We want our own bending robot for press-brake cells: a six-axis arm on a floor track, with a vacuum gripper. The customers are sheet-metal subcontractors who run two shifts and change jobs daily. It takes one blank at a time off an oily stack, never two, carries it to the brake, follows the bend up and stacks the part. We'll build about 300 a year.

It has to handle 80 kg with the gripper counted in. Blanks weigh up to 45 kg, and the smallest is 900 x 700 mm. I want 2.3 m from the slewing axis to the wrist, 5 m of travel along the brake at 1.1 m/s or better, and ±0.2 mm repeatability. Dies sit 900 to 1,000 mm above the floor. Aisles are tight, so track and cable run together get a strip 1.5 m wide, and the elbow shouldn't swing far out behind when the arm draws back. No part of the track may be longer than 2.4 m, or it won't go through their doors. It stands on an ordinary slab that may be 4 mm out of level, and the whole thing stays under 3 tonnes. The arm must hold still when power fails, and a fitter must be able to free each joint then.

Sites have 400 V three-phase and 6 bar air. Enclosed drives and the connector box need IP40. The tool face is ISO 9409-1-100-6-M8, because customers own grippers. Aim for 60,000 dollars in parts and assembly, without the control cabinet. We have machining, sheet metal, welding and painting in house, and the usual outside foundries, forges, moulders, gear cutters, heat treaters and drive suppliers.

# The design

**1. What the loads are**

The hard case is the arm at full stretch. I estimate 184 kg for the upper arm with its drive, 70 for elbow, forearm and J4 drive, 32 for the wrist, 15 for the tilt housing, and 80 for payload. With the gripper facing down:

- J3: (80 × 1.45 + 32 × 1.3 + 15 × 1.45 + 70 × 0.5) × 9.81 = 2,100 N m.
- J2, with every lever 0.6 m longer and the upper arm at 0.35 m: 3,900 N m.

With the gripper pointing straight out, these rise to about 2,470 and 4,260 N m. The loaded carriage is taken as 1,280 kg.

**2. A short upper arm and a long forearm**

The shoulder stands 570 mm ahead of the slewing axis, the upper arm is 600 and the forearm 1,450, so the wrist reaches 2,620. Two equal links of 1,025 would reach as far and ease J3. But with the upper arm 60° back, their elbow would lie 318 mm behind the slewing axis (1,025 × sin 60° − 570). The short arm keeps it 50 mm ahead.

With the upper arm upright and the forearm level, the cups hang 772 mm above the floor. Raising the forearm by 5 to 9° brings them to the dies. The upper arm runs beside the forearm's plane, so the forearm can swing past it.

**3. Torque at each axis**

The large motor gives 26 N m and the small one 4.2, at 88% efficiency. The controller limits each axis to the lesser of motor and reducer.

| Axis | Needed | Rated |
|---|---|---|
| J2 | 3,900, gripper down | 4,200 N m |
| J3 | 2,100, gripper down | 2,400 N m |
| J4, J5 | about 370, load held out sideways | 440, 410 N m |
| J6 | 280 carries a 54 kg blank 0.53 m off centre | 280 N m |

J1 only accelerates. Its 4,900 N m peak on roughly 1,200 kg m² reaches 125°/s in about 0.5 s. A balancer on J2 would allow a smaller reducer, but adds a wearing mechanism.

Cycloidal reducers carry each joint on their own main bearings; J5 also has a support bearing on the other side of the fork. The 40 N m brake holds 7,680 N m at J2 (40 × 192) and 5,640 at J3. J1 and J4 use hollow reducers with offset motors, so that cables pass through the joint.

**4. Wrist motors at the wrist**

Motors at the elbow would need concentric shafts down the forearm. Placed in the wrist, the two motors add 7.8 kg at about 1.24 m, or 95 N m at J3: 4% of its rating. Belts drive J5 directly and J6 through mitre gears. J6's drive passes through the J5 axis, so the controller corrects J6 whenever J5 moves.

**5. Iron near the shoulder, aluminium from the elbow on**

Base, turret and upper arm are ductile iron, where mass has the shortest levers. Elbow, forearm, wrist and tilt housing are A356-T6. In iron the elbow and forearm castings would weigh about 2.6 times as much, and J3 has no torque to spare for that when the gripper points straight out. At the forearm's slimmest place the walls are 13 mm, and J3's peak torque gives under 30 MPa there.

**6. Eight metres of track in pieces that pass a door**

The carriage is 1,560 mm long and the buffers take 195 at each end. Three modules of 1,995 mm leave 4.0 m of travel, which is too little. Four leave 6.03 m.

Box-section frames keep the mass down: a solid bed of 7.98 × 0.95 × 0.04 m would weigh 2.4 tonnes alone. Each module stands on six jack screws with a nominal 5 mm gap. Track and trough together occupy 1,350 mm, with the rails 810 apart.

A 50 mm ball screw of this length whirls below 300 rpm. With a 40 mm lead it would need 1,650 rpm for 1.1 m/s. A module 3 rack has no such limit. Its 28-tooth pinion behind a 10:1 gearbox gives 1.3 m/s at about 2,960 motor rpm, and a rated 5.4 kN, or 4.2 m/s². Slots let the gearbox slide 2 mm each way to set backlash.

At full speed the carriage brings ½ × 1,280 × 1.3² = 1,080 J. Two buffers at each end take 1,480 J. If the drive still pushes at its 11.4 kN peak, the 50 mm stroke adds 570 J, too much for them. The switches cut it only 21 ms earlier, so their cams must move inward.

**7. Holding one oily blank**

Twelve 68 mm cups at 0.8 bar would pull up to 290 N each, 3.5 kN together. With a friction of 0.2 on oil they would hold about 700 N in a vertical sheet, against 441 N for 45 kg. That is 1.6 times at rest, where vacuum practice asks for 2 with acceleration counted. The cups are therefore 100 mm wide and hold 12 × 628 × 0.2 = 1,500 N, or 2.4 times what the sheet brings at the track's 4.2 m/s² (630 N). They are 40 mm high, so that the sensors stand 43 mm over their lips when drawn in, and reach 7 mm past them. The controller holds a heavy sheet to that acceleration in every move, since J1 alone could swing it at 10.7 m/s² at full stretch (4,900 / 1,200 × 2.62). Two ejectors with check valves feed six cups each. Cups and sensors cover 755 × 596 mm. Two double-sheet sensors come down onto the lifted blank and draw back for bending.

**8. Cables and hoses**

Fifteen leads run side by side in the drag chain, and the thickest bends on nine diameters. Arm leads rise through a 62 mm tube in J1. A rotary feed-through under the tool flange takes air and signals, so J6 winds nothing up.

**9. Making it**

- **Castings:** eight sand patterns suit 300 a year. They ask for draft, cored rooms and 3 mm of stock on machined faces. Welded links would need jigs and stress relief for every arm.
- **Track frames:** sawn S235 with laser-cut bulkheads, welded and stress-relieved before the rail and rack seats are milled, because milling as welded would let them bow.
- **Plates and covers:** laser-cut or flame-cut. Only working seats are milled.
- **Gears:** 16MnCr5, hobbed, case-hardened and ground.
- **Small blocks:** sawn from bar and drilled.
- **Bought:** seven motors in two sizes, six cycloidal reducers, one planetary gearbox, rails, rack, belts, cups and valves.

**10. Assembly and service**

1. Level, dowel, bolt and anchor the modules; fit rails, rack and carriage.
2. Bolt down the base, then build the arm outward joint by joint.
3. Press pins into the links on the bench, so that the force of pressing them stays out of the reducers' bearings. The reducers' own dowels slide in with retaining compound.
4. Tension the belts at the slotted motor plates, grease, pull the harness, and set zeros with a gauge in the paired holes.

Hatches open the upper arm, forearm and wrist. Under the connector box's lid each of the seven brakes has a release button, live only when a key selects the cabinet's supply or a rescue battery.

**11. Check against the brief**

- 80 kg: not shown with the gripper down, where J2 passes by only 8% on estimated masses; these must be summed from the model. **Missed** by 1 to 3% on J2 and J3 at full stretch with the gripper pointing straight out; the controller allows 75 kg in that pose, which takes 5 × 9.81 × 1.9 = 93 N m off J3 and about 120 off J2. A 45 kg blank is within rating there too. The miss stays open: J2 and J3 need stronger reducers, or the buyer must agree to 75 kg.
- Smallest blank: met, 755 × 596 mm covered. Oily grip: open. At the 0.1 that handbooks give for oily sheet, the cups hold only 1.2 times the 630 N, so a test must show at least 0.17, or the gripper needs more cups. Single-blank detection: to be tested; nothing in the model parts blanks that stick yet, so the stack needs air jets or spreading magnets.
- Reach: met, 2,620 mm. Travel: met, 5.98 m between switches. Speed: met, 1.3 m/s.
- Die height and short elbow swing: met.
- Strip: met, 1,350 mm.
- Part length: met by the frames, 1,995 mm, and by rails and rack, which are ordered in butted lengths of 2.4 m at most.
- Mass: met, about 2,650 kg by a piece-by-piece sum.
- Floor 4 mm out: met by the jack screws.
- Repeatability and IP40: to be tested. At full stretch ±0.2 mm is 0.26 arc-minutes of J1, so the lost motion of reducers and rack must be summed first. The covers have no gaskets.
- Holding: met by the brakes; at J4, J5 and J6 their 5 N m hold 596, 620 and 393 N m. Hand release: met for the six arm joints and the track, once a rescue battery is plugged in. The connector plate is full, so the lead to the track's brake leaves through two free poles of the socket that backs up the track's encoder. A diode in the cabinet keeps its current off the other brakes' supply. A freed J2 or J3 lets the arm fall, so it must be slung first.
- 400 V, 6 bar and tool face: met.
- Two shifts: life not shown. Reducers, bearings, belts and the castings' fatigue have to be worked out for a customer's cycle.
- Cost: not costed; quotes are needed before release. Two motor sizes, sand castings and plain cut covers serve it.

Weak spots:

- J2, J4, J5 and, slightly, J6 exceed the motors' rated 3,000 rpm at top speed. Their torque there must be checked on the motors' curves.
- The J1 bearings' moment rating must be confirmed against about 14 kN m.
- Over the track, the elbow would meet the floor pan from about 134° of J2, and the drag chain, the carriage's drive and its grease pump sooner, so the controller keeps a forbidden zone over all four. The zone holds for the gripper too, and must take in the floor: in the pose drawn, its cups would meet that at about 16° of J3, far short of that joint's 55° limit.
- Module joints lie between sleepers, with their bolts inboard of the beams. Their stiffness is to be measured.
- The 3 mm floor pans are to be tested under a person's weight. Across the 665 mm between the cross members over the sleepers, one would sag about 20 mm under 100 kg as a plain strip, so another cross member stands in the middle of each such span and cuts the sag to about 2 mm.

design.py (build123d, millimetres) builds the pieces and their assembly, and ends with product, the parts list, where each made piece names the folder of its shop programs. Its other words: bodies: what moves as one, the first standing still; joins: how the copies of a body hold; joints: a tree, each at 0 in the pose drawn; stops: copies that meet at the end of a range; couples: gears, screws, belts and cables; followers: pushed along until they touch; cables: drawn only; order: each copy with the way it comes from, and how far; show: about six seconds of the product at work; stands: false if it is held, hung or bolted down; mounted: what a wall, door or bench holds; pushed: stays until it is moved on; yearly: how many are made in a year; spec: the ratings, loads, sizes and flows of such a product; drives: what moves each axis; tools: tool points with their payload; tolerances: datums, sizes and fits that matter, by piece. Part 1 of 6:

FILE: design.py
"""Six-axis press-brake bending robot, 80 kg, on a floor track, with a vacuum gripper."""

import functools
import math
from bisect import bisect
from collections import namedtuple
from itertools import accumulate

from build123d import *


# ---------------------------------------------------------------- axes and pose
SHOULDER_X, SHOULDER_Z = 570, 395  # J2 from the middle of the base's underside
UPPER_ARM, FOREARM, WRIST_TO_FLANGE = 600, 1450, 215
POSE = {"J1": 4, "J2": 9.5, "J3": -12.8, "J4": 0, "J5": 93.3, "J6": -4}  # from the upright upper arm and the level forearm
LIMITS = {"J1": (-180, 180), "J2": (-60, 145), "J3": (-230, 55), "J4": (-180, 180), "J5": (-120, 120), "J6": (-360, 360)}  # J2 ends short of the J1 motor and of the floor
SPEEDS = {"Track": 1300, "J1": 125, "J2": 105, "J3": 125, "J4": 215, "J5": 165, "J6": 230}  # mm and degrees a second
PAYLOAD = 80  # the gripper counts toward it

# ---------------------------------------------------------------- shop sizes
STOCK = 3  # on cast faces that are machined
DRAFT, END_DRAFT = 1.5, 1.15
FIT, MILLED_FIT = 0.04, 0.12  # comes off a spigot or shaft that slides in
TIGHT, SNUG, LIGHT = 0.06, 0.03, 0.01  # interference of a tube, of a pin or a bearing in aluminium, and of a bearing on steel
BONDED = 0.03  # play of a bearing that slides into its seat with retaining compound
PIN_SLIP = 0.02  # mean play of an ISO 2338 h8 pin in an H7 hole
RUN = 0.05  # a side, between the parts of a bought unit
LEAD = 0.8  # lead-in chamfer
SEAL_CONE, SEAL_CONE_ANGLE = {25: 22.5, 68: 63.9}, 20  # DIN 3760 by shaft: the small end of the cone that opens a seal's lip
SKIN = 0.5  # milled off the seats of the carriage's plates
SQUEEZE = 0.4  # a side, on a grommet
WASHERS = {8: (16, 8.4, 1.6), 10: (20, 10.5, 2), 12: (24, 13, 2.5), 16: (30, 17, 3)}  # ISO 7089, 300 HV: outside, bore, thickness
PITCH = {4: 0.7, 5: 0.8, 6: 1, 8: 1.25, 10: 1.5, 12: 1.75, 14: 2, 16: 2, 20: 2.5}
CLEAR = {4: 4.5, 5: 5.5, 6: 6.6, 8: 9, 10: 11, 12: 13.5, 14: 15.5, 16: 17.5, 20: 22}
TAP_DRILL = {4: 3.3, 5: 4.2, 6: 5, 8: 6.8, 10: 8.5, 12: 10.2, 14: 12, 16: 14, 20: 17.5}
HEAD = {4: 7, 5: 8.5, 6: 10, 8: 13, 10: 16, 12: 18, 14: 21, 16: 24, 20: 30}  # ISO 4762
SINK = {4: 8, 5: 10, 6: 11, 8: 15, 10: 18, 12: 20, 14: 24, 16: 26, 20: 33}  # its counterbore
KEYS = {14: (5, 5, 3), 15: (5, 5, 3), 28: (8, 7, 4)}  # DIN 6885 by shaft: width, height, depth in the shaft
GAUGE_HOLE = (6, 8)  # one on each side of every joint: a two-pin gauge enters both at the axis's zero
LINK_DOWEL = 8  # clocks forearm, J4 housing and gripper

# ---------------------------------------------------------------- bought drives
Bolts = namedtuple("Bolts", "count m circle")
Motor = namedtuple("Motor", "frame flange body length pilot bolts shaft stub rotor stack")
BIG_MOTOR = Motor(142, 16, 205, 255, 130, Bolts(4, 10, 165), 28, 50, 86, 125)
SMALL_MOTOR = Motor(80, 10, 132, 150, 70, Bolts(4, 6, 90), 14, 33, 46, 80)
TAIL_PLUG, TAIL_OUTLET = 17, 14  # the small motor's angled plugs stand on its tail: their height, and the reach of their outlets
# z = 0 is the back of the case's flange; back, nose and out are the case's rear end, its front end and the output face
Reducer = namedtuple("Reducer", "ratio outside flange body back nose out carrier shaft case_bolts output_bolts dowel")
J1_REDUCER = Reducer(45, 368, 25, 300, 30, 85, 95, 260, 120, Bolts(16, 12, 336), Bolts(12, 14, 222), 12)
J2_REDUCER = Reducer(192, 308, 28, 258, 40, 78, 88, 222, 48, Bolts(16, 12, 283), Bolts(12, 16, 168), 12)
J3_REDUCER = Reducer(141, 264, 22, 222, 30, 60, 68, 188, 48, Bolts(16, 10, 240), Bolts(12, 12, 132), 10)
J4_REDUCER = Reducer(57, 218, 18, 164, 40, 39, 47, 134, 54, Bolts(16, 8, 194), Bolts(8, 10, 92), 8)
J5_REDUCER = Reducer(93, 152, 9, 124, 0, 46, 53, 100, 20, Bolts(12, 6, 139), Bolts(10, 8, 72), 6)
J6_REDUCER = Reducer(59, 138, 16, 112, 30, 27, 34, 94, 25, Bolts(12, 6, 125), Bolts(12, 6, 78), 6)
REGISTER = 4  # depth of the recess that centres a link on a reducer's output
Pinion = namedtuple("Pinion", "module teeth width hub hub_length bore set_screw")
Wheel = namedtuple("Wheel", "module teeth width seat bore bolts")
J1_PINION, J1_WHEEL = Pinion(2.5, 22, 25, 48, 17, 28, 6), Wheel(2.5, 70, 23, 120, 76, Bolts(6, 6, 97))
J4_PINION, J4_WHEEL = Pinion(1.5, 22, 17, 28, 11, 14, 5), Wheel(1.5, 46, 15, 54, 28, Bolts(6, 4, 41))
TRACK_PINION = Wheel(3, 28, 31, 64, 20, Bolts(8, 8, 50))
BACKLASH, WHEEL_RECESS, J1_WHEEL_HOLES = 0.06, 3, Bolts(6, 7, 142)  # backlash in modules
BELT_PITCH, BELT_WIDTH, J5_BELT, J6_BELT, SMALL_PULLEY, BIG_PULLEY = 5, 15, 130, 96, 24, 32  # HTD 5M; teeth
PULLEY_HUB, PULLEY_LENGTH, PULLEY_BORE = 8, 28, 14
MITRE_MODULE, MITRE_TEETH, MITRE_FRONT, MITRE_BACK, MITRE_HUB, MITRE_BORE = 2, 20, 15, 37, 31, 15  # from the cones' apex

# ---------------------------------------------------------------- track; z from the sleepers' underside
MODULES, MODULE_LENGTH, TRACK_END = 4, 1995, 810
TRACK_START = TRACK_END - MODULES * MODULE_LENGTH
TRACK_WIDTH, TRACK_TOP, SHEET, TREAD = 950, 245, 2, 3  # pan and covers are thick enough to be trodden on
SLEEPER_WIDTH, SLEEPER_HEIGHT, SLEEPER_NEAR, SLEEPER_FAR, SLEEPER_PITCH = 100, 20, -790, 560, 725
FLOOR_PLATE, JACK_GAP, JACK_SCREW, JACK_X, FOOT_Y = (110, 70, 10), 5, 40, -24, 520  # each foot is levelled by a jack screw on a floor plate
ANCHOR_STUD, ANCHOR_HOLE, ANCHOR_X = 65, 20, 24  # the studs are bonded 125 deep into the floor, and drawn from the floor up
BEAM, BEAM_WALL, BULKHEAD = 120, 6, 15
BEAM_LENGTH, BEAM_Y, BEAM_TOP = MODULE_LENGTH - 2 * BULKHEAD, TRACK_WIDTH / 2 - TREAD - BEAM / 2, SLEEPER_HEIGHT + BEAM
CROSS, CROSS_WALL, CROSS_LENGTH, PAN_Z, PAN_WIDTH, PAN_SCREW_Y = 60, 6, 2 * BEAM_Y - BEAM, 100, 640, 280
PAD_WIDTH, PAD_BAR, PAD_SEAT = 70, 18, 14
TAP_ROOM = 15  # holes in the beam under the rail's threads, into which drill and tap run out
RAIL_Y, RAIL_WIDTH, RAIL_HEIGHT, RAIL_PITCH, RAIL_SINK = 405, 45, 38, 105, 16  # profile rail, size 45
BLOCK_HEIGHT, BLOCK_WIDTH, BLOCK_LENGTH, BLOCK_HOLES = 60, 120, 171, (80, 100)
RAIL_Z = BEAM_TOP + PAD_SEAT
LEDGE_WIDTH, LEDGE_BAR, LEDGE_SEAT, LEDGE_THREAD, RACK_Z = 30, 25, 19, 17, 120  # the threads end short of the cross member below
RACK_SIZE, RACK_TIP_Y, RACK_HOLE_Y, RACK_HOLES, RACK_SINK = 29, 314, 334, 15, 9
RACK_START, RACK_END = TRACK_START + 340, -380
JOINT_BOLTS, END_SCREWS = [(y, 60) for y in (-300, -100, 100, 300)], [(y, z) for y in (-425, 425) for z in (55, 110)]
JOINT_DOWELS, JOINT_DOWEL = [(-200, 60), (200, 60)], 16  # reamed from the milled rail seats, so that these run on from module to module
END_PLATE, BUFFER, BUFFER_D, BUFFER_STROKE, BUFFER_Z = 15, 195, 45, 50, 217  # two hydraulic buffers at each end, over the rails
SWITCH, SWITCH_SCREWS, SWITCH_CAM = (40, 40, 66), (54, 0), (80, 38)  # over-travel switches under the outer bogies, and their cams on the pan
COVER_FOOT, COVER_EDGE_Y, COVER_SCREW_Z, COVER_SCREWS, PANEL_LENGTH = 30, 352, 80, (-915, -305, 305, 915), MODULE_LENGTH - 2
TROUGH_Y, TROUGH_WIDTH, TROUGH_HEIGHT, TROUGH_LENGTH, END_TROUGH, TROUGH_SCREW, TRACK_EARTH = -680, 220, 80, 995, 1380, 25, (0, -550)
CHAIN_LINKS, CHAIN_PITCH, CHAIN_HEIGHT, CHAIN_WIDTH, CHAIN_BAND, CHAIN_PIN = 57, 67, 50, 210, 10, 12  # the drag chain
CHAIN_PIVOT, CHAIN_FOOT, CHAIN_END_SCREWS = 45, 5, (40, 150)  # its end brackets
# the diameters of what it carries, side by side; the thickest bends at nine diameters
CHAIN_LEADS = {"J1 power": 12, "J2 power": 12, "J3 power": 12, "wrist power": 12, "release": 6, "air 1": 10, "air 2": 10, "signal": 14, "earth": 6,
               "front switch": 5, "rear switch": 5, "track power": 12, "track encoder": 8, "level switch": 6, "pump": 6}
CHAIN_GAP = 2
CHAIN_LANES = {name: edge - (sum(CHAIN_LEADS.values()) + CHAIN_GAP * (len(CHAIN_LEADS) + 1) + d) / 2 for (name, d), edge in zip(CHAIN_LEADS.items(), accumulate(d + CHAIN_GAP for d in CHAIN_LEADS.values()))}

# ---------------------------------------------------------------- carriage
BOGIES, BOGIE_LENGTH, BOGIE_WIDTH, BOGIE, DECK = (200, -450, -1180), 180, 936, 24, 29  # thicknesses from seat to seat
BOGIE_Z = RAIL_Z + BLOCK_HEIGHT
DECK_Z = BOGIE_Z + BOGIE + DECK
DECK_FRONT, DECK_REAR, DECK_WIDTH = BOGIES[0] + BOGIE_LENGTH / 2, BOGIES[-1] - BOGIE_LENGTH / 2, 690
DECK_WINDOW, DECK_WINDOW_AT = (440, 380), (-800, -60)  # lightens the deck
DECK_SEATS = {"base seat": (-440, DECK_FRONT + 12), "drive seat": (DECK_REAR - 12, -890)}  # from x to x
DECK_SCREWS = [(-55, -90), (55, -90), (-55, 90), (55, 90), (0, -300), (0, 300)]  # on each bogie
DRIVE = (-1010, RACK_TIP_Y + TRACK_PINION.module * (1 - TRACK_PINION.teeth / 2))
GEARBOX_RATIO, GEARBOX_BODY, GEARBOX_DEPTH, GEARBOX_HEAD, GEARBOX_FLANGE, GEARBOX_SCREWS = 10, 110, 94, 30, 14, (190, 90)
MESH_TRAVEL = 2  # the gearbox slides so far each way in its slots, to set the pinion's backlash
LUBRICATOR, LUBRICATOR_SCREWS, LUBRICATOR_PLUG = (-1190, 175), (0, 110), (-28, -55, 70)
CHAIN_X, CHAIN_ARM, CHAIN_ARM_WIDTH, CHAIN_ARM_LIP, CHAIN_ARM_Y = -330, 6, 200, 60, (-255, -790)
CHAIN_SCREWS, CHAIN_END = [(x, y) for x in (-10, 70) for y in (-275, -325)], (-55, TROUGH_Y)

# ---------------------------------------------------------------- base; z from its underside
FOOT, FOOT_HEIGHT, FOOT_CORNER, DRUM, J1_SEAT = 480, 30, 40, 200, 118
BASE_BOLTS = [(sx * x, sy * y) for x, y in ((207, 150), (150, 207)) for sx in (1, -1) for sy in (1, -1)]
BASE_DOWELS, DOWEL, BASE_EARTH = [(0, -222), (0, 222)], 12, (-200, 200)
RIB_ANGLES = (-112, -68, -22, 22, 68, 112)
BOX_REAR, BOX_WIDTH, BOX_WALL, BOX_FRONT = -350, 236, 16, -225  # connector box
BOX_X = (BOX_REAR + BOX_WALL + BOX_FRONT) / 2
LID, LID_SCREWS = (136, 228), (BOX_FRONT - BOX_REAR, 216)
PANEL, PANEL_SIZE, PANEL_Z, PANEL_SCREWS = 3, (224, 106), 59, (208, 88)
TUNNEL, TUNNEL_Z = (130, 46, 16), 41  # width, height and corners of the cable way
# on the connector plate, (y, down): a 16B power connector, an M50 signal connector, and a row of M16 threads
POWER_PORT, POWER_FLANGE, POWER_HOOD, POWER_CUT_OUT, POWER_SCREWS = (-38, 14), (113, 45, 5), (93, 43, 75), (82, 36), (103, 32)
SIGNAL_PORT, SOCKET, PORT = (58, 6), 50, 16
RESCUE_PORT, *AIR_PORTS, KEY_PORT, BACKUP_PORT = PORTS = [(y, -23) for y in range(-80, 21, 25)]
SOCKET_DEPTH, SOCKET_LENGTH, PORT_LENGTH, LOCK_NUT = 14, 28, 16, 5
BOARD, BOARD_CORNER, BOARD_HOLES, BOARD_THICKNESS, STANDOFF, STANDOFF_Z = (90, 170), 4, (78, 158), 2, 80, BOX_WALL - 2
BUTTONS, BUTTON_HEIGHT, BUTTON_GAP, BUTTON_HOLE, MEMBRANE = [(-18, y) for y in range(-70, 51, 20)], 5, 0.6, 14, (30, 150, 1.5)  # the track, then J1 to J6
CELL_Y, CELL_PEGS, CELL_PEG = 72, (23.24, 6), 2.64  # the holes of a Keystone 2460 AA holder
BOARD_PLUGS = {"controller": (-38, 7.5), "brakes": (38, 7.5), "encoders": (-38, 46), "supply": (4, -64)}
# a pin that tilts in a slot stops J1 just past half a turn each way; far side
J1_STOP, J1_STOP_Y, J1_STOP_PIVOT, J1_STOP_SLOT, J1_STOP_PAD, PIVOT_PIN = (20, 12, 84), 217, 60, (82, 20.6, 42), (112, 54, 238), (8, 45)  # diameter, below and above the pivot; sizes and floor; sizes and edge
J1_LUG = (30, 26, 230, 139)  # the turret's lug for it: width, height, reach and z

# ---------------------------------------------------------------- turret; z from the base's underside
SKIRT_Z, J1_OUTPUT = 124, J1_SEAT + J1_REDUCER.out
J1_FLOOR, J1_COVER_Z, J1_COVER, J1_COVER_D, J1_COVER_BOLTS = J1_OUTPUT + 30, 300, 25, 336, Bolts(6, 8, 318)
J1_DOWEL_ANGLES, J1_MOTOR_LOBE = (60, 300), 146
J1_MOTOR_ANGLE, J1_CENTRES = 200, J1_PINION.module * (J1_PINION.teeth + J1_WHEEL.teeth) / 2
J1_GEAR_Z = J1_COVER_Z + J1_COVER - BIG_MOTOR.stub
J1_TUBE, J1_TUBE_BORE, J1_TUBE_LENGTH, COLLAR, J1_SEAL = 70, 62, 230, 4, (68, 85, 10)
WELL, GEAR_ROOM, J1_EYE, MOTOR_EYE = 176, 149, 65, 61  # cored radii
ROOF_Z, ROOF_SLOPE, ROOF_FALL = 357, 16.5, 14  # the drum's slanted top on the J1 axis
# x, bottom, top, far side, near side, fullness
TURRET_ROWS = [(90, 142, 366, 150, 158, 6), (180, 144, 398, 118, 160, 6), (280, 176, 440, 64, 154, 6), (350, 206, 466, 24, 150, 6), (440, 238, 496, 12, 146, 6), (570, 270, 520, 10, 143, 6)]
TURRET_ROOM = [(150, 170, 366, 104, 136, 4), (200, 174, 384, 86, 136, 4), (280, 200, 416, 42, 132, 4), (350, 230, 442, 4, 128, 4), (420, 256, 466, 2, 122, 4)]
BARREL, BARREL_NEAR, RECESS, J2_SEAT, J2_MOTOR_Y = 165, -150, 116, 16, -57
TURRET_SLOT, TURRET_HOLE = (300, 392, 140, 42, 14), (290, 305, 64)  # x, z, sizes, slope; the slot lies low enough for the lip above it to fill
BARREL_RIBS, BARREL_RIB, CONDUIT_LUG = Bolts(16, 14, 300), -112, (515, 245, 34)  # the short ribs on the barrel's front, and y of their ends; x, z and size of the lug under it
STOP_ANGLE, STOP_RADIUS, STOP_BLOCK, STOP_SLANT, STOP_SCREWS, STOP_PAD = 157, 201, (70, 40, 52), 20, 30, (38, 13, 31)  # degrees forward from upright; the buffers' diameter, height and place
STOP_EAR, STOP_THREAD = 30, 28  # how far the ear under the block reaches to the near side, and the depth of its threads

# ---------------------------------------------------------------- upper arm; z from J2
HUB, HEAD_R, WAIST_ARC, ARM_NEAR, ARM_PARTING, ARM_FAR, ARM_WALL, ARM_EDGE = 170, 133, 850, 143, 210, 290, 19, 14
BOSS_Y, J2_OUTPUT = 20, J2_SEAT + J2_REDUCER.out
J2_FLOOR, J3_SEAT, J3_MOTOR_Y, J3_RECESS, HATCH = J2_OUTPUT + 32, 140, 201, 106, 118
J2_EYE, J3_EYE, J4_EYE = 45, 26, 34  # cored radii in the hubs' floors
HATCH_COVER, HATCH_BOLTS = 280, Bolts(6, 6, 260)
LUGS = ((-10, 214), (45, 178), (239, 214))  # degrees forward from the arm's line, radius; the outer two meet the buffers 2 degrees past J2's range
ARM_HOLE, FOREARM_PAD = (35, 54), (400, 30)  # z and size of the hole in the arm's front; x and size of the pad on the forearm's near side
ARM_SLOT, ARM_WINDOWS, ARM_WINDOW = (10, 366, 128, 38), (200, 410), 76
ARM_PAD, ARM_PAD_HOLES, RATING_PLATE, RATING_PLATE_Z = (110, 372, 96, 58), [(245, 376), (245, 407)], (160, 40, 0.8), 280  # x, z, length and width of the pad on the arm's front
J3_STOP, J3_STOP_PIN, J3_STOP_SUNK, J3_STOP_SLEEVE, J3_STOP_BORE, J3_STOP_BOSS = 174, (40, 40), 10, 50, 39, 180

# ---------------------------------------------------------------- elbow and forearm; x from J3
ELBOW_DISC, ELBOW_TUBE, ELBOW_FACE, ELBOW_SKIRT, J3_OUTPUT = 142, 133, 205, 136, J3_SEAT - J3_REDUCER.out
J3_FLOOR, ELBOW_CUT, ELBOW_SLANT, ELBOW_WINDOW = J3_OUTPUT - 25, -46, 32, (14, 20, 98)
ROOT_D, ROOT_FLANGE, ROOT_PILOT, ROOT_BOLTS = 246, 22, 186, Bolts(16, 10, 220)
ELBOW_ANVIL = (148, 116, 60, 34, 70)  # the flats that meet the J3 stop: x, y, length, width and height
# x, half height, far side, near side, fullness
FOREARM_ROWS = [(215, 98, 98, 98, 2), (270, 95, 95, 95, 2.2), (420, 84, 84, 82, 2.8), (575, 74, 82, 69, 3.4), (680, 77, 106, 79, 4), (800, 79, 107, 81, 4), (895, 79, 102, 81, 3.4)]
FOREARM_ROOM = [(180, 82, 82, 82, 2), (270, 81, 81, 81, 2.2), (420, 70, 70, 68, 2.8), (575, 61, 69, 56, 3.4), (680, 64, 94, 58, 4), (800, 66, 96, 58, 4), (870, 66, 96, 58, 4), (960, 66, 96, 58, 4)]
FOREARM_FLAT, FOREARM_CONE, J4_FACE, J4_PILOT, J4_JOINT = 71, 866, 920, 208, 5
J4_HOUSING, J4_WALL, J4_SEAT = 222, 16, 1008
J4_OUTPUT, J4_CENTRES = J4_SEAT + J4_REDUCER.out, J4_PINION.module * (J4_PINION.teeth + J4_WHEEL.teeth) / 2
J4_GEAR_X = J4_FACE + SMALL_MOTOR.stub + 1
J4_BOLT_CIRCLE, J4_BOLT_SINK, J4_TUBE, J4_TUBE_BORE, J4_TUBE_LENGTH, J4_SEAL = 188, 16, 24, 20, 150, (25, 37, 7)
J4_TUBE_SHOULDER, J4_LAND = 26, 40  # the tube's own diameter, and the length of the land for its seal
FOREARM_POCKET = (884, -84, -30, 20, 36)  # in the near side of the front cone: x, y of its floor, z and sizes
CLIPS, CLIP_Y, HOSE_HOLE, ELBOW_CLIP = (490, 590), 96, (290, 32), (88, -30)  # x of the hose clips, x and size of the hose's hole; far side
J4_HATCH_X, J4_HATCH_Y, J4_HATCH, J4_HATCH_COVER = 750, 110, (204, 92), (232, 124)  # the J4 motor comes out here; far side
J4_HATCH_SCREWS = [(x, z) for x in (-100, 0, 100) for z in (-54, 54)]

# ---------------------------------------------------------------- wrist; x from J5
WRIST_FRONT, WRIST_REAR, WRIST_SPAN, CHEEK, FORK, BAY_FRONT, BAY_WALL = 91, 82, 250, 92, 73, -122, 6
WRIST_JOINT = J4_OUTPUT - FOREARM
WRIST_FLANGE, WRIST_NECK, J4_FLOOR, J4_LUG = 100, 76, WRIST_JOINT + 23, 140
BAY_SIDE, BAY_HOLE, BAY_COVER, BAY_SCREWS = 78, 116, (140, 120), (122, 98)
PLUG_HOLE, WRIST_PIPS, WRIST_PIP = 60, (-34, 0, 34), 14  # each motor's plugs are reached through the opposite cheek; z and size of the bosses on the flange's shoulder
CHEEK_SEAT, BELT_Y, COVER_Y = 88, 116, 134
MOTOR_PLATE, PLATE_SIZE, PLATE_SCREWS, PLATE_TRAVEL, MOTOR_WINDOW = 6, (92, 120), (32, 102), 3, (94, 86)
GUIDE_X, GUIDE_Z, GUIDE_SIZE, GUIDE_PAD, GUIDE_SCREWS, GUIDE_RING = -285, -90, (110, 15, 22), 30, 70, (44, 32)
TILT_HUB, TILT_WIDTH, NOSE, J6_SEAT = 74, 70, 70, 165
NOSE_RIBS, NOSE_RIB, NOSE_RIB_Z = (-20, 0, 20), (14, 34), -141  # y and sizes of the ribs on the nose's front
NOSE_PAD, NOSE_PAD_Y, TORQUE_ARM_Z = (30, 54), 72, -150  # the pad on its far side
J5_OUTPUT = CHEEK_SEAT + J5_REDUCER.flange - J5_REDUCER.out
J5_FLOOR, TRUNNION_SEAT, TRUNNION_FLANGE, TRUNNION_PILOT, TRUNNION_BOLTS = J5_OUTPUT - 12, 58, 120, 90, Bolts(6, 6, 105)
Bearing = namedtuple("Bearing", "bore outside width")
SUPPORT_BEARING, CROSS_BEARING, INPUT_BEARING = Bearing(80, 100, 10), Bearing(15, 35, 11), Bearing(20, 47, 14)  # 61816 C3 and 6202 C3, which are pressed on both rings, and 6204
SUPPORT_Y, CROSS_INNER, CROSS_OUTER, INPUT_BEARING_Z, INPUT_BEARING_MOUTH = 76, 40, 95, 50, 68
TOOL_FLANGE, TOOL_BOLTS, TOOL_RECESS, TOOL_RECESS_DEPTH, TOOL_PIN = 125, Bolts(6, 8, 100), 63, 6, 8  # ISO 9409-1-100-6-M8

# ---------------------------------------------------------------- gripper; z from the tool flange
SWIVEL_D, SWIVEL, SWIVEL_BORE, SWIVEL_WAIST, GRIPPER_PLATE, GRIPPER_PLATE_SIZE = 118, 104, 50, 114, 15, (270, 446)
STATOR, STATOR_PORT, TORQUE_ARM = (132, -44, -4), (34, 100, -19), (30, 6)  # the swivel's standing ring: diameter, from z, to z; its port's diameter, y and z; far side
PROFILE, SLOT, SLOT_LIP, SLOT_DEPTH, SLOT_ROOM, PROFILE_CORE = 40, 8, 4.5, 12.2, 20, 6.8  # 40 x 40, slot 8
FRAME_Y, CROSS_RAILS = 203, (-280, -80, 80, 365)
FRAME_Z = -SWIVEL - GRIPPER_PLATE - PROFILE / 2
OUTER_CUPS, INNER_CUP_Y, SENSOR_Y = ((-276, 1), (-122, -1), (122, 1), (346, -1)), 65, (-125, 25)  # x, and the side of the bracket's screw
BRACKET, TONGUE, STEM_OFFSET, BRACKET_SCREW, STEM, STEM_BODY = (58, 38, 20), (7.8, 2), 25, 28, 16, 36
CUP, CUP_HEIGHT, CUP_Z, CUP_THREAD = 100, 40, -290, 13.16  # G1/4
SENSOR, SENSOR_STROKE, SENSOR_CYLINDER = (38, 108), 50, (20, 12, 6)  # drawn in, a sensor stands 43 over the cups' lips, and out, 7 past them; barrel, bore and rod
PLATE_BOLTS = [(sx * 30, sy * FRAME_Y) for sx in (1, -1) for sy in (1, -1)] + [(x, sy * 150) for x in CROSS_RAILS[1:3] for sy in (1, -1)]
EJECTORS, EJECTOR_SCREWS, VALVES, VALVE_SCREWS = [(96, -18), (96, 18)], (56, 0), (-96, 0), (0, 70)
MANIFOLDS, MANIFOLD_SCREWS = [(-5, -150), (-5, 150)], (104, 0)

# ---------------------------------------------------------------- harness
CONDUIT, DRESS_HOSE, CLIP_REACH, CLIP_HEIGHT, ELBOW_CLIP_HEIGHT, WRIST_CLIP_HEIGHT, CLIP_SLEEVE = 32, 26, 30, 40, 53, 16, 32
# diameter, socket or union; then its place (y, z) in the base's tunnel, (x, y) in the J1 tube, and (x, z) in the turret's hole or in the conduit
Lead = namedtuple("Lead", "d port tunnel tube hole")
MOTOR_LEADS = {"J1 power": Lead(12, POWER_PORT, (-16, 10), (15, -16), (-21, -12)), "J1 encoder": Lead(8, SIGNAL_PORT, (20, 10), (-1, -23), (-23, 6)),
               "J2 power": Lead(12, POWER_PORT, (-48, -10), (-15, -16), (15, 19)), "J2 encoder": Lead(8, SIGNAL_PORT, (36, 10), (-23, 0), (-4, 24)),
               "J3 power": Lead(12, POWER_PORT, (-16, -10), (22, 0), (1, -24)), "J3 encoder": Lead(8, SIGNAL_PORT, (36, -10), (16, 16), (21, -12))}
CONDUIT_LEADS = {"wrist power": Lead(12, POWER_PORT, (-32, -10), (0, -7), (-6, -4)), "wrist signal": Lead(9, SIGNAL_PORT, (20, -10), (0, 7), (5, 4)),
                 "air 1": Lead(10, AIR_PORTS[0], (-50, 10), (-14, 16), (-4, 7)), "air 2": Lead(10, AIR_PORTS[1], (-34, 10), (0, 23), (5, -6))}
WRIST_LEAD_Y, WRIST_LEADS = 4, ((6, 4, 1), (5, -4, -1))  # in the J4 tube, each wrist motor's power and encoder cable: diameter, z and side of its socket
WINDOW_CONDUIT, WINDOW_LEADS = (0, -10), {"J3 power": (24, 14), "J3 encoder": (-24, 14)}  # (x, z) in the upper arm's windows

# ---------------------------------------------------------------- the links' frames, as posed
TRACK = Pos(0, 0, FLOOR_PLATE[2] + JACK_GAP)
BASE = TRACK * Pos(0, 0, DECK_Z)
TURRET = BASE * Rot(0, 0, POSE["J1"])
UPPER = TURRET * Pos(SHOULDER_X, 0, SHOULDER_Z) * Rot(0, POSE["J2"], 0)
FORE = UPPER * Pos(0, 0, UPPER_ARM) * Rot(0, POSE["J3"], 0)
WRIST = FORE * Pos(FOREARM, 0, 0) * Rot(POSE["J4"], 0, 0)
TILT = WRIST * Rot(0, POSE["J5"] - 90, 0)
HAND = TILT * Pos(0, 0, -WRIST_TO_FLANGE) * Rot(0, 0, POSE["J6"])


# ================================================================ drawing aids
UP, DOWN = (Align.CENTER, Align.CENTER, Align.MIN), (Align.CENTER, Align.CENTER, Align.MAX)
MIDDLE = [(0, 0)]
WAYS = {"+X": (1, 0, 0), "-X": (-1, 0, 0), "+Y": (0, 1, 0), "-Y": (0, -1, 0), "+Z": (0, 0, 1), "-Z": (0, 0, -1)}


def facing(way, x=0, y=0, z=0):
    """A plane through a point that looks along an axis."""
    return Plane((x, y, z), (0, 1, 0) if "X" in way else (1, 0, 0), WAYS[way])


def outward(axis, radius, degrees, z):
    """A plane that looks away from the normal of another."""
    return Plane(axis.location * Rot(0, 0, degrees) * facing("+X", radius, 0, z).location)


def polar(radius, degrees):
    return radius * math.cos(math.radians(degrees)), radius * math.sin(math.radians(degrees))


def ring(bolts, centre=(0, 0), turn=0):
    """The holes of a bolt circle, half a pitch off the x axis."""
    spots = [polar(bolts.circle / 2, turn + (k + 0.5) * 360 / bolts.count) for k in range(bolts.count)]
    return [(centre[0] + x, centre[1] + y) for x, y in spots]


def corners(size, centre=(0, 0)):
    return sorted({(centre[0] + sx * size[0] / 2, centre[1] + sy * size[1] / 2) for sx in (1, -1) for sy in (1, -1)})


def row(count, pitch, y=0):
    return [((k - (count - 1) / 2) * pitch, y) for k in range(count)]


def outline(points):
    """A face in XY through corners (x, y) or (x, y, radius)."""
    edges, marks = [], []
    for k, p in enumerate(points):
        here, before, after = (Vector(*q[:2]) for q in (p, points[k - 1], points[(k + 1) % len(points)]))
        if len(p) == 2:
            marks.append((here, None, here))
            continue
        u, v = (before - here).normalized(), (after - here).normalized()
        half = math.radians(u.get_angle(v)) / 2
        marks.append((here + u * (p[2] / math.tan(half)), here + (u + v).normalized() * (p[2] / math.sin(half) - p[2]), here + v * (p[2] / math.tan(half))))
    for (start, middle, end), following in zip(marks, marks[1:] + marks[:1]):
        edges += [Edge.make_three_point_arc(start, middle, end)] if middle is not None else []
        edges += [Edge.make_line(end, following[0])] if (end - following[0]).length > 1e-6 else []
    face = Face(Wire(edges))
    return face if face.normal_at().Z > 0 else -face


def revolved(points, plane=Plane.XY):
    """A half section of corners (radius, height[, corner radius]) turned about the plane's normal."""
    return plane.location * Solid.revolve(Plane.XZ * outline(points), 360, Axis.Z)


def stepped(outside, inside=(), start=0, edge=0.5, cones=(0, 0)):
    """The half section of a turned piece: steps (diameter, to z) from z = start on, with every outer corner broken. Cones are the small diameters of a seal's lead-in at the low and the high end."""
    def wall(steps, sign):
        points, z = [], start
        for k, (d, end) in enumerate(steps):
            before, after = (k == 0 or sign * (d - steps[k - 1][0]) > 0), (k == len(steps) - 1 or sign * (d - steps[k + 1][0]) > 0)
            points += [(d / 2 - sign * edge, z), (d / 2, z + edge)] if before and d and edge else [(d / 2, z)]
            points += [(d / 2, end - edge), (d / 2 - sign * edge, end)] if after and d and edge else [(d / 2, end)]
            z = end
        return points
    outer = wall(outside, 1)
    for small, end, way in zip(cones, (0, -1), (1, -1)):
        if small:
            radius, z = outside[end][0] / 2, outer[end][1]
            outer[end], outer[end + way] = (small / 2, z), (radius, z + way * (radius - small / 2) / math.tan(math.radians(SEAL_CONE_ANGLE)))
    return outer + wall(inside or [(0, outside[-1][1])], -1)[::-1]


def tapered(face, plane, height, draft=DRAFT):
    """A drafted extrusion of a face from a plane."""
    return Solid.extrude_taper(plane * face, plane.z_dir * height, draft)


def drafted(solid, along, pull):
    """A body whose square ends along one axis lean in from the parting, which lies across the pull."""
    box, a, p = solid.bounding_box(), Vector(*WAYS[along]), Vector(*WAYS[pull])
    low, high, reach = box.min.dot(a) + 0.1, box.max.dot(a) - 0.1, max(box.max.dot(p), -box.min.dot(p)) + 1
    lean, plane = reach * math.tan(math.radians(END_DRAFT)), Plane((0, 0, 0), a, a.cross(p)).offset(-1000)
    return solid & Solid.extrude(plane * outline([(low, 0), (low + lean, -reach), (high - lean, -reach), (high, 0), (high - lean, reach), (low + lean, reach)]), plane.z_dir * 2000)


def rounded_box(width, height, radius, centre=(0, 0)):
    return outline([(centre[0] + sx * width / 2, centre[1] + sy * height / 2, radius) for sx, sy in ((1, 1), (-1, 1), (-1, -1), (1, -1))])


def section(x, y0, y1, z0, z1, n, slope):
    """The outline across X at x: y0 to y1 wide on the parting, z0 to z1 high; n is 2 for an ellipse, 6 for nearly square."""
    y, half, edges = (y0 + y1) / 2, (y1 - y0) / 2, []
    for high in (z1, z0):
        lean = slope * abs(high)
        turns = [k * math.pi / 400 for k in range(401)]
        rise = [abs(math.sin(t)) ** (2 / n) if 0 < k < 400 else 0 for k, t in enumerate(turns)]
        fine = [Vector(x, y + (half - lean * r) * math.copysign(abs(math.cos(t)) ** (2 / n), math.cos(t)), high * r) for t, r in zip(turns, rise)]
        run = [0, *accumulate((b - a).length for a, b in zip(fine, fine[1:]))]
        spots = [(bisect(run, s := run[-1] * k / 12) - 1, s) for k in range(1, 12)]
        points = [fine[0], *(fine[i] + (fine[i + 1] - fine[i]) * ((s - run[i]) / (run[i + 1] - run[i])) for i, s in spots), fine[-1]]
        ways = [Vector(0, -lean, way * high).normalized() * min(run[-1] / 12, 2 * abs(high)) for way in (1, -1)]
        edges.append(Edge.make_spline(points, ways, parameters=list(range(13)), scale=False))
    return Wire(edges)


def flowing(rows, count=16):
    """A smooth link along X through rows (x, bottom, top, far side, near side, fullness), drafted from y = 0."""
    steps = [b[0] - a[0] for a, b in zip(rows, rows[1:])]
    rates = [[(v - u) / h for u, v in zip(a, b)] for a, b, h in zip(rows, rows[1:], steps)]
    slopes = [rates[0], *([2 * p * q / (p + q) if p * q > 0 else 0 for p, q in zip(a, b)] for a, b in zip(rates, rates[1:])), rates[-1]]
    wires = []
    for i in range(count):
        s, k = i * sum(steps) / (count - 1), 0
        while k < len(steps) - 1 and s > steps[k]:
            s, k = s - steps[k], k + 1
        t, h = s / steps[k], steps[k]
        x, low, high, far, near, n = ((1 + 2 * t) * (1 - t) ** 2 * a + t * (1 - t) ** 2 * h * p + t * t * (3 - 2 * t) * b + t * t * (t - 1) * h * q
                                      for a, b, p, q in zip(rows[k], rows[k + 1], slopes[k], slopes[k + 1]))
        wires.append(Plane.XZ * section(x, low, high, -far, near, n, math.tan(math.radians(3 * DRAFT))))
    return Solid.make_loft(wires)


# ================================================================ machined features: each cuts the piece in hand, and is noted for its program
Cut = namedtuple("Cut", "kind name plane at d depth more")
CUTS = []


def cut(kind, name, plane, at, d, depth, tool, **more):
    CUTS.append(Cut(kind, name, plane, list(at), d, depth, more))
    add([plane.location * Pos(x, y) * tool for x, y in at], mode=Mode.SUBTRACT)


def face(name, plane, d, inner=0, stock=STOCK + 1, at=MIDDLE, spigot=False):
    """Takes the stock off a round face or ring; a spigot is left standing inside the ring."""
    rim = [(inner / 2, stock - LEAD), (inner / 2 - LEAD, stock)] if spigot else [(inner / 2, stock)]
    cut("face", name, plane, at, d, stock, revolved([(inner / 2, 0), (d / 2, 0), (d / 2, stock), *rim[::-1]]), inner=inner, spigot=spigot)


def flat(name, plane, size, stock=STOCK + 1, at=MIDDLE):
    """Takes the stock off an oblong face."""
    cut("flat", name, plane, at, size, stock, Solid.extrude(rounded_box(*size, 10), (0, 0, stock)))


def bore(name, plane, d, depth, cored=0, at=MIDDLE, fit=True):
    """A flat-bottomed bore, from the solid or from a hole of the size cored; one that fits has a lead-in."""
    mouth = [(d / 2, -LEAD), (d / 2 + LEAD, 0)] if fit else [(d / 2, 0)]
    cut("bore", name, plane, at, d, depth, revolved([(0, -depth), (d / 2, -depth), *mouth, (0, 0)]), cored=cored, fit=fit)


def drill(name, plane, at, d, depth):
    """Holes through a wall."""
    cut("drill", name, plane, at, d, depth, Solid.make_cylinder(d / 2, depth + 1, Plane.XY.offset(-depth)))


def spotface(name, plane, at, d, height):
    """Seats for screw heads, on the plane, through what stands above it."""
    cut("spot", name, plane, at, d, height, Solid.make_cylinder(d / 2, height))


def ream(name, plane, at, d, depth, through=False, jig=False):
    """Pin holes, H7; a blind one is drilled a little deeper, and ends in the point of the mill's drill or the jig's."""
    pilot, (spare, point) = (d - 0.2) / 2, (0.5, 118) if jig else (2, 140)
    tip = depth + spare + pilot / math.tan(math.radians(point / 2))
    end = [(0, -depth)] if through else [(0, -tip), (pilot, -depth - spare), (pilot, -depth)]
    cut("ream", name, plane, at, d, depth, revolved([*end, (d / 2, -depth), (d / 2, 0), (0, 0)]), through=through, tip=tip)


def tap(name, plane, at, m, depth, through=False, above=0):
    """Threads; a blind one is drilled two pitches deeper."""
    core, floor = TAP_DRILL[m] / 2, depth + 2 * PITCH[m]
    end = [(0, -depth)] if through else [(0, -floor - core * 0.364), (core, -floor), (core, -depth)]
    cut("tap", name, plane, at, m, depth, revolved([*end, (m / 2, -depth), (m / 2, above), (0, above)]), through=through, above=above)


def screw_holes(name, plane, at, m, depth, sunk=0):
    """Clearance holes, counterbored if sunk."""
    if sunk:
        spotface(f"{name}, counterbores", plane.offset(-sunk), at, SINK[m], sunk)
    drill(name, plane.offset(-sunk), at, CLEAR[m], depth - sunk)


def grease_way(plane, wall):
    """The thread for an M6 grease nipple, and its way through the wall."""
    drill("grease way", plane, MIDDLE, TAP_DRILL[6], wall)
    tap("nipple thread", plane, MIDDLE, 6, 8)


def relief_way(plane, wall):
    """The thread for an M8 relief valve, by which old grease leaves a gear room."""
    drill("relief way", plane, MIDDLE, TAP_DRILL[8], wall)
    tap("relief thread", plane, MIDDLE, 8, 10)


def gauge_hole(plane):
    ream("gauge hole", plane, MIDDLE, *GAUGE_HOLE, jig=True)


def output_dowel(r):
    return [(r.output_bolts.circle / 2, 0)]


def slot(name, plane, length, width, depth, at=MIDDLE):
    """A round-ended slot along the plane's x."""
    cut("slot", name, plane, at, (length, width), depth, Solid.extrude(rounded_box(length, width, width / 2), (0, 0, -depth)))


def output_dowel_slot(plane, r):
    """Clocks a link on its reducer's output, so that an overload can't shift its zero; it runs toward the axis, and leaves the centring to the register."""
    slot("output dowel slot", plane, r.dowel + 2, r.dowel + FIT / 2, r.dowel + 1, output_dowel(r))


def keyway(shaft, start, end, plane=Plane.XY):
    """The room in a hub for a parallel key, along +x of the plane."""
    width, height, sunk = KEYS[shaft]
    return Solid.make_box(shaft / 2 + height - sunk + 0.3, width, end - start, Plane((0, -width / 2, start))).moved(plane.location)


def key(shaft, middle, length, play=FIT):
    """A parallel key DIN 6885 A in a shaft along z, standing out along +x."""
    width, height, sunk = KEYS[shaft]
    return Solid.extrude(facing("+X", shaft / 2 - sunk, 0, middle) * rounded_box(width - play, length - play, (width - play) / 2), (height, 0, 0))


def drill_bought(plane, at, d, depth):
    """Holes that a bought part comes with."""
    add([plane.location * Pos(x, y, -depth) * Solid.make_cylinder(d / 2, depth) for x, y in at], mode=Mode.SUBTRACT)


# ================================================================ base
def base_body():
    with BuildPart() as body:
        add(tapered(rounded_box(FOOT, FOOT, FOOT_CORNER), Plane.XY.offset(-STOCK), FOOT_HEIGHT + STOCK + 2))
        fillet(body.faces().sort_by(Axis.Z)[-1].edges(), 5)
        add(revolved([(0, 10), (DRUM + 12, 10), (DRUM + 12, FOOT_HEIGHT), (DRUM + 2, FOOT_HEIGHT + 6, 14), (DRUM - 1, J1_SEAT + STOCK, 2), (0, J1_SEAT + STOCK)]))
        for angle in RIB_ANGLES:
            add(Rot(0, 0, angle) * Solid.make_loft([Pos(0, 0, z) * rounded_box(out - 180, wide, 4, ((out + 180) / 2, 0)).outer_wire() for z, out, wide in ((20, 250, 20), (108, 203, 13))], True))
        add(tapered(rounded_box(230, BOX_WIDTH + 6, 14, (BOX_REAR + 100, 0)), Plane.XY.offset(-STOCK), J1_SEAT + 2 * STOCK))  # connector box
        length, width, edge = J1_STOP_PAD
        add(tapered(rounded_box(length, width, 8, (0, edge - width / 2)), Plane.XY.offset(20), J1_SEAT + STOCK - 20))  # carries the J1 stop
    return body.part


def base_rooms():
    """The cored rooms: under the reducer, in the connector box, the cable tunnel between them, and the J1 stop's slot."""
    seat = J1_REDUCER.body / 2 - STOCK
    with BuildPart() as room:
        add(revolved([(0, -40), (168, -40), (170, -STOCK), (170, 55, 12), (seat, 80, 12), (seat, J1_SEAT + STOCK), (seat - 3, J1_SEAT + 40), (0, J1_SEAT + 40)]))
        with BuildSketch(Plane.XY.offset(BOX_WALL)), Locations((BOX_X, 0)):
            RectangleRounded(BOX_FRONT - BOX_REAR - BOX_WALL, BOX_WIDTH - 2 * BOX_WALL, 16)
        extrude(amount=J1_SEAT + 20, taper=1)
        add(Solid.extrude(Plane.XY.offset(J1_STOP_SLOT[2] + STOCK) * rounded_box(J1_STOP_SLOT[0] - 2 * STOCK, J1_STOP_SLOT[1] - 2 * STOCK, 7, (0, J1_STOP_Y)), (0, 0, J1_SEAT)))
        add(Solid.extrude(facing("+X", BOX_FRONT - 10, 0, TUNNEL_Z) * rounded_box(*TUNNEL), (100, 0, 0)))
        add(Solid.extrude(facing("+X", BOX_REAR - 5, 0, PANEL_Z) * rounded_box(190, 72, 14), (40, 0, 0)))
        add(tapered(rounded_box(50, BOX_WIDTH + 30, 8, (BOX_REAR - 21, 0)), Plane.XY.offset(-STOCK), J1_SEAT + 20) & Solid.make_box(100, 400, 400, Plane((BOX_REAR - 100, -200, -200))))
    return room.part.solids()


BASE_TOP, BASE_REAR, PIVOT_SEAT = facing("+Z", z=J1_SEAT), facing("-X", BOX_REAR, 0, PANEL_Z), facing("+Y", 0, J1_STOP_PAD[2] - 0.5, J1_STOP_PIVOT)


def make_base():
    with BuildPart() as base:
        add(base_body())
        add(base_rooms(), mode=Mode.SUBTRACT)
        under = facing("-Z")
        flat("underside", under, (FOOT + 140, FOOT + 20), at=[(-60, 0)])
        ream("dowel holes", under, BASE_DOWELS, DOWEL, 16)
        face("reducer seat", BASE_TOP, 2 * DRUM + 8, J1_REDUCER.body - 20)
        flat("lid seat", BASE_TOP, (230, BOX_WIDTH + 20), at=[(BOX_REAR + 107, 0)])
        flat("stop pad", BASE_TOP, (J1_STOP_PAD[0] + 20, J1_STOP_PAD[1] + 10), at=[(0, J1_STOP_Y)])
        slot("stop slot", BASE_TOP, *J1_STOP_SLOT[:2], J1_SEAT - J1_STOP_SLOT[2], [(0, J1_STOP_Y)])
        bore("reducer bore", BASE_TOP, J1_REDUCER.body, 42, J1_REDUCER.body - 2 * STOCK)
        tap("reducer threads", BASE_TOP, ring(J1_REDUCER.case_bolts), 12, 23)
        tap("lid threads", BASE_TOP, corners(LID_SCREWS, (BOX_X, 0)), 5, 11)
        spotface("bolt seats", facing("+Z", z=FOOT_HEIGHT), [*BASE_BOLTS, BASE_EARTH], 36, 4)
        drill("bolt holes", facing("+Z", z=FOOT_HEIGHT), BASE_BOLTS, CLEAR[20], FOOT_HEIGHT)
        tap("earth thread", facing("+Z", z=FOOT_HEIGHT), [BASE_EARTH], 8, 15)
        spotface("standoff seats", facing("+Z", z=STANDOFF_Z), corners(BOARD_HOLES, (BOX_X, 0)), 12, 4)
        tap("standoff threads", facing("+Z", z=STANDOFF_Z), corners(BOARD_HOLES, (BOX_X, 0)), 4, 8)
        tap("connector plate threads", BASE_REAR, corners(PANEL_SCREWS), 5, 11)
        ream("pivot hole", PIVOT_SEAT, MIDDLE, PIVOT_PIN[0], PIVOT_PIN[1] + 1, jig=True)
        gauge_hole(facing("+X", DRUM, 0, J1_SEAT - 12))
    return base.part


# ================================================================ turret
SHOULDER_SEAT, SHOULDER_MOTOR = facing("+Y", SHOULDER_X, J2_SEAT, SHOULDER_Z), facing("-Y", SHOULDER_X, J2_MOTOR_Y, SHOULDER_Z)
STOP = Pos(SHOULDER_X, 0, SHOULDER_Z) * Rot(0, STOP_ANGLE, 0) * Pos(0, 0, STOP_RADIUS)
STOP_HOLES = ring(Bolts(2, 16, STOP_SCREWS), polar(STOP_RADIUS, STOP_ANGLE - 90), STOP_ANGLE - 90)
J1_RELIEF = facing("+Y", 0, DRUM, J1_FLOOR + 12)

def turret_body():
    with BuildPart() as body:
        add(drafted(revolved([(0, SKIRT_Z - 5.8), (DRUM + 1, SKIRT_Z - 5.8), (DRUM - 2, 460), (0, 460)]), "+Z", "+Y"))
        roof = outline([(-250, -ROOF_FALL), (0, 0, 500), (250, -ROOF_FALL), (250, -500), (-250, -500)])
        add(Pos(0, 0, ROOF_Z) * Rot(0, -ROOF_SLOPE, 0) * Solid.extrude(Plane.YZ.offset(-500) * roof, (1000, 0, 0)), mode=Mode.INTERSECT)
        fillet(body.edges().filter_by(lambda e: e.bounding_box().min.Z > ROOF_Z - 90 and abs(math.hypot(*tuple(e @ 0.5)[:2]) - DRUM) < 3), 9)
        add(flowing(TURRET_ROWS))
        add(revolved([(0, BARREL_NEAR), (RECESS + 14, BARREL_NEAR, 6), (BARREL - 3, -50, 120), (BARREL, 0), (BARREL - 0.7, J2_SEAT + STOCK), (0, J2_SEAT + STOCK)], facing("+Y", SHOULDER_X, 0, SHOULDER_Z)))
        with Locations(*[facing("-Y", x, BARREL_RIB, z) for x, z in ring(BARREL_RIBS, (SHOULDER_X, SHOULDER_Z)) if x > SHOULDER_X]):
            Cone(BARREL_RIBS.m / 2 + 2, BARREL_RIBS.m / 2, 70, align=DOWN)
        x, z, d = CONDUIT_LUG
        add(revolved([(0, BARREL_NEAR), (d / 2, BARREL_NEAR, 3), (d / 2 + 4, 0), (d / 2 + 3, 8, 2), (0, 8)], facing("+Y", x, 0, z)))
        width, height, reach, z = J1_LUG
        add(tapered(rounded_box(width, height, 4), facing("-Y", 0, 10 - DRUM, z), reach - DRUM + 10))
        ear = rounded_box(STOP_BLOCK[0] + 8, 80, 10, (0, -19))  # carries the stop block
        add([STOP * tapered(ear, Plane.XZ, STOP_EAR, 4), STOP * tapered(Rot(0, 0, 180) * ear, facing("+Y"), J2_SEAT + STOCK, 2)])
    return body.part


def turret_rooms():
    """The cored rooms: the J1 well, the hollow arm with its two openings, and the J2 recess."""
    skirt, nose, seat = J1_REDUCER.outside / 2 + 3, J1_REDUCER.body / 2 + 5, J2_REDUCER.body / 2 - STOCK
    with BuildPart() as room:
        add(flowing(TURRET_ROOM, 10))
        add(revolved([(0, 100), (DRUM + 6, 100), (DRUM + 6, 175), (WELL - 3, 215), (WELL - 3, J1_COVER_Z + J1_COVER), (0, J1_COVER_Z + J1_COVER)]), mode=Mode.SUBTRACT)
        with Locations(facing("+Y", SHOULDER_X, 0, SHOULDER_Z)):
            Cylinder(BARREL - 8, 400, mode=Mode.SUBTRACT)
        add(drafted(revolved([(0, 70), (skirt, 70), (skirt, J1_SEAT + 42, 6), (nose, J1_SEAT + 46, 6), (nose, J1_OUTPUT - REGISTER - STOCK), (78, J1_OUTPUT - REGISTER - STOCK), (78, J1_OUTPUT + 12), (J1_EYE, J1_OUTPUT + 12), (J1_EYE, J1_FLOOR + 2),
                      (GEAR_ROOM, J1_FLOOR + 2, 8), (GEAR_ROOM, J1_COVER_Z + STOCK), (WELL, J1_COVER_Z + STOCK, 4), (WELL, 450), (0, 450)]), "+Z", "+Y"))
        x, z, length, width, slope = TURRET_SLOT
        add(tapered(Rot(0, 0, slope) * rounded_box(length + 4, width + 4, width / 2 + 2), facing("-Y", x, -100, z), 85, 2))
        x, z, d = TURRET_HOLE
        with Locations(facing("-Y", x, -100, z)):
            Cone(d / 2 + 2, d / 2 - 1, 85, align=UP)
        add(revolved([(0, BARREL_NEAR - 35), (RECESS - 2, BARREL_NEAR - 35), (RECESS, BARREL_NEAR), (RECESS - 3, J2_MOTOR_Y - STOCK, 5), (MOTOR_EYE, J2_MOTOR_Y - STOCK), (MOTOR_EYE, -32),
                      (seat, -32, 5), (seat, J2_SEAT + STOCK), (seat - 2, J2_SEAT + 40), (0, J2_SEAT + 40)], facing("+Y", SHOULDER_X, 0, SHOULDER_Z)))
    return room.part.solids()


def make_turret():
    with BuildPart() as turret:
        add(turret_body())
        add(turret_rooms(), mode=Mode.SUBTRACT)
        face("skirt", facing("-Z", z=SKIRT_Z), 2 * DRUM + 30, J1_REDUCER.outside - 10, 6)
        output = facing("-Z", z=J1_OUTPUT - REGISTER)
        face("floor", output, J1_REDUCER.body + 6, 150, 7)
        bore("J1 register", output, J1_REDUCER.carrier, REGISTER, 156)
        output_dowel_slot(output.offset(-REGISTER), J1_REDUCER)
        cover = facing("+Z", z=J1_COVER_Z)
        face("gear cover seat", cover, J1_COVER_D + 4, 2 * GEAR_ROOM - 6)
        flat("motor lobe seat", cover.rotated((0, 0, J1_MOTOR_ANGLE)), (100, J1_MOTOR_LOBE + 4), J1_COVER, [(J1_CENTRES + 50, 0)])
        spotface("J1 screw seats", facing("+Z", z=J1_FLOOR), ring(J1_REDUCER.output_bolts), SINK[14], 3)
        drill("J1 screw holes", facing("+Z", z=J1_FLOOR), ring(J1_REDUCER.output_bolts), CLEAR[14], J1_FLOOR - J1_OUTPUT)
        tap("gear cover threads", cover, ring(J1_COVER_BOLTS, turn=J1_MOTOR_ANGLE), 8, 18)
        ream("gear cover dowel holes", cover, [polar(J1_COVER_BOLTS.circle / 2, J1_MOTOR_ANGLE + a) for a in J1_DOWEL_ANGLES], 8, 12)
        face("J2 reducer seat", SHOULDER_SEAT, 2 * BARREL + 4, J2_REDUCER.body - 20)
        face("stop block seat", SHOULDER_SEAT, 112, at=[polar(STOP_RADIUS - 12, STOP_ANGLE - 90)])
        bore("J2 reducer bore", SHOULDER_SEAT, J2_REDUCER.body, J2_REDUCER.back + 2, J2_REDUCER.body - 2 * STOCK)
        tap("J2 reducer threads", SHOULDER_SEAT, ring(J2_REDUCER.case_bolts), 12, 24)
        tap("stop block threads", SHOULDER_SEAT, STOP_HOLES, 16, STOP_THREAD)
        face("J2 motor seat", SHOULDER_MOTOR, 210, 110)
        bore("J2 motor pilot", SHOULDER_MOTOR, BIG_MOTOR.pilot, 26, 2 * MOTOR_EYE)
        tap("J2 motor threads", SHOULDER_MOTOR, ring(BIG_MOTOR.bolts), 10, 25, through=True)
        tap("lug thread", facing("-Y", CONDUIT_LUG[0], BARREL_NEAR, CONDUIT_LUG[1]), MIDDLE, 12, 20)
        relief_way(J1_RELIEF, DRUM - GEAR_ROOM + 2)
        gauge_hole(facing("+X", DRUM + 1, 0, SKIRT_Z + 10))
        gauge_hole(facing("-Z", SHOULDER_X, 4, SHOULDER_Z - BARREL))
    return turret.part


# ================================================================ upper arm
ELBOW_SEAT, ELBOW_MOTOR = facing("-Y", 0, J3_SEAT, UPPER_ARM), facing("+Y", 0, J3_MOTOR_Y, UPPER_ARM)
J3_STOP_SEAT = facing("-Y", 0, ARM_NEAR + J3_STOP_SUNK, UPPER_ARM - J3_STOP)


def arm_outline(inset=0.0):
    """Two round ends and a waist that is tangent to both."""
    low, high, waist = HUB - inset, HEAD_R - inset, WAIST_ARC + inset
    z = ((waist + low) ** 2 - (waist + high) ** 2 + UPPER_ARM ** 2) / (2 * UPPER_ARM)
    centre, top = Vector(math.sqrt((waist + low) ** 2 - z * z), z), Vector(0, UPPER_ARM)
    a, b, c = centre.normalized() * low, Vector(centre.X - waist, z), top + (centre - top).normalized() * high
    left = lambda p: Vector(-p.X, p.Y)
    return Face(Wire([Edge.make_three_point_arc(*p) for p in ((a, b, c), (c, (0, UPPER_ARM + high), left(c)), (left(c), left(b), left(a)), (left(a), (0, -low), a))]))


def upper_arm_body():
    lean = math.tan(math.radians(DRAFT))
    with BuildPart() as body:
        add(Solid.make_loft([facing("-Y", y=y) * arm_outline(abs(y - ARM_PARTING) * lean).outer_wire() for y in (ARM_NEAR, ARM_PARTING, ARM_FAR)], True))
        fillet([e for f in body.faces().filter_by(Plane.XZ) for e in f.edges()], ARM_EDGE)
        add(revolved([(0, BOSS_Y - STOCK), (BARREL - 2, BOSS_Y - STOCK, 2), (BARREL + 1.5, ARM_NEAR + 25), (0, ARM_NEAR + 25)], facing("+Y")))
        add(revolved([(0, J3_SEAT - STOCK), (HEAD_R - 3, J3_SEAT - STOCK), (HEAD_R - 2.4, ARM_NEAR + 15), (0, ARM_NEAR + 15)], facing("+Y", z=UPPER_ARM)))
        add(revolved([(0, ARM_FAR - 10), (HATCH_COVER / 2 + 4, ARM_FAR - 10), (HATCH_COVER / 2 + 3, ARM_FAR + STOCK), (0, ARM_FAR + STOCK)], facing("+Y")))  # the hatch's seat
        x, z, length, width = ARM_PAD
        for way, height, draft in (("+Y", width, DRAFT), ("-Y", 8, 20)):
            add(tapered(rounded_box(30, length, 5), facing(way, x - 15, ARM_PARTING, z), height, draft))
        for angle, reach in LUGS:  # two stop lugs and a boss, each running out toward the arm
            add(Rot(0, angle, 0) * Solid.make_loft([facing("-Y", y=y) * rounded_box(wide, out - 150, 7, (0, (out + 150) / 2)).outer_wire() for y, wide, out in ((28, 44, reach), (ARM_PARTING, 54, reach + 4), (ARM_PARTING + 55, 40, 166))], True))
    return body.part


def upper_arm_rooms():
    """The cored rooms: the hollow arm with its windows, the J2 cup and the J3 recess."""
    skirt, nose, seat = J2_REDUCER.outside / 2 + 3, J2_REDUCER.body / 2 + 5, J3_REDUCER.body / 2 - STOCK
    with BuildPart() as room:
        extrude(facing("-Y", y=ARM_FAR - ARM_WALL) * arm_outline(ARM_WALL + 2), ARM_FAR - ARM_NEAR - 2 * ARM_WALL, dir=(0, -1, 0))
        fillet([e for f in room.faces().filter_by(Plane.XZ) for e in f.edges()], 10)
        with Locations(facing("+Y", z=UPPER_ARM)):
            Cylinder(HEAD_R - 2, 800, mode=Mode.SUBTRACT)
        with Locations(facing("+Y", 0, J3_STOP_BOSS, UPPER_ARM - J3_STOP)):
            Cone(56, 46, 30, align=DOWN, mode=Mode.SUBTRACT)
        add(revolved([(0, -20), (skirt - 2, -20), (skirt, BOSS_Y - STOCK), (skirt, J2_SEAT + 47, 4), (nose, J2_SEAT + 52, 6), (nose, J2_OUTPUT - REGISTER - STOCK), (J2_EYE, J2_OUTPUT - REGISTER - STOCK),
                      (J2_EYE, J2_FLOOR + 2), (132, J2_FLOOR + 2, 12), (140, ARM_NEAR + 40), (HATCH, ARM_NEAR + 45), (HATCH, ARM_FAR), (HATCH - 2, ARM_FAR + 35), (0, ARM_FAR + 35)], facing("+Y")))
        add(revolved([(0, J3_SEAT - 40), (seat - 2, J3_SEAT - 40), (seat, J3_SEAT - STOCK), (seat, J3_SEAT + 38, 4), (MOTOR_EYE, J3_SEAT + 38), (MOTOR_EYE, J3_MOTOR_Y + STOCK), (J3_RECESS, J3_MOTOR_Y + STOCK, 4),
                      (J3_RECESS + 2, ARM_FAR), (J3_RECESS, ARM_FAR + 35), (0, ARM_FAR + 35)], facing("+Y", z=UPPER_ARM)))
        x, z, length, width = ARM_SLOT
        add(tapered(rounded_box(length + 2, width + 2, width / 2 + 1), facing("-Y", x, ARM_NEAR + 32, z), 62, 2))
        with Locations(*[facing("+Y", 0, ARM_FAR - 30, z) for z in ARM_WINDOWS]):
            Cone(ARM_WINDOW / 2 + 1, ARM_WINDOW / 2 - 1, 60, align=UP)
        add(revolved([(0, HUB - 50), (ARM_HOLE[1] / 2, HUB - 50), (ARM_HOLE[1] / 2, HUB + 25), (0, HUB + 35)], facing("+X", 0, ARM_PARTING, ARM_HOLE[0])))
    return room.part.solids()
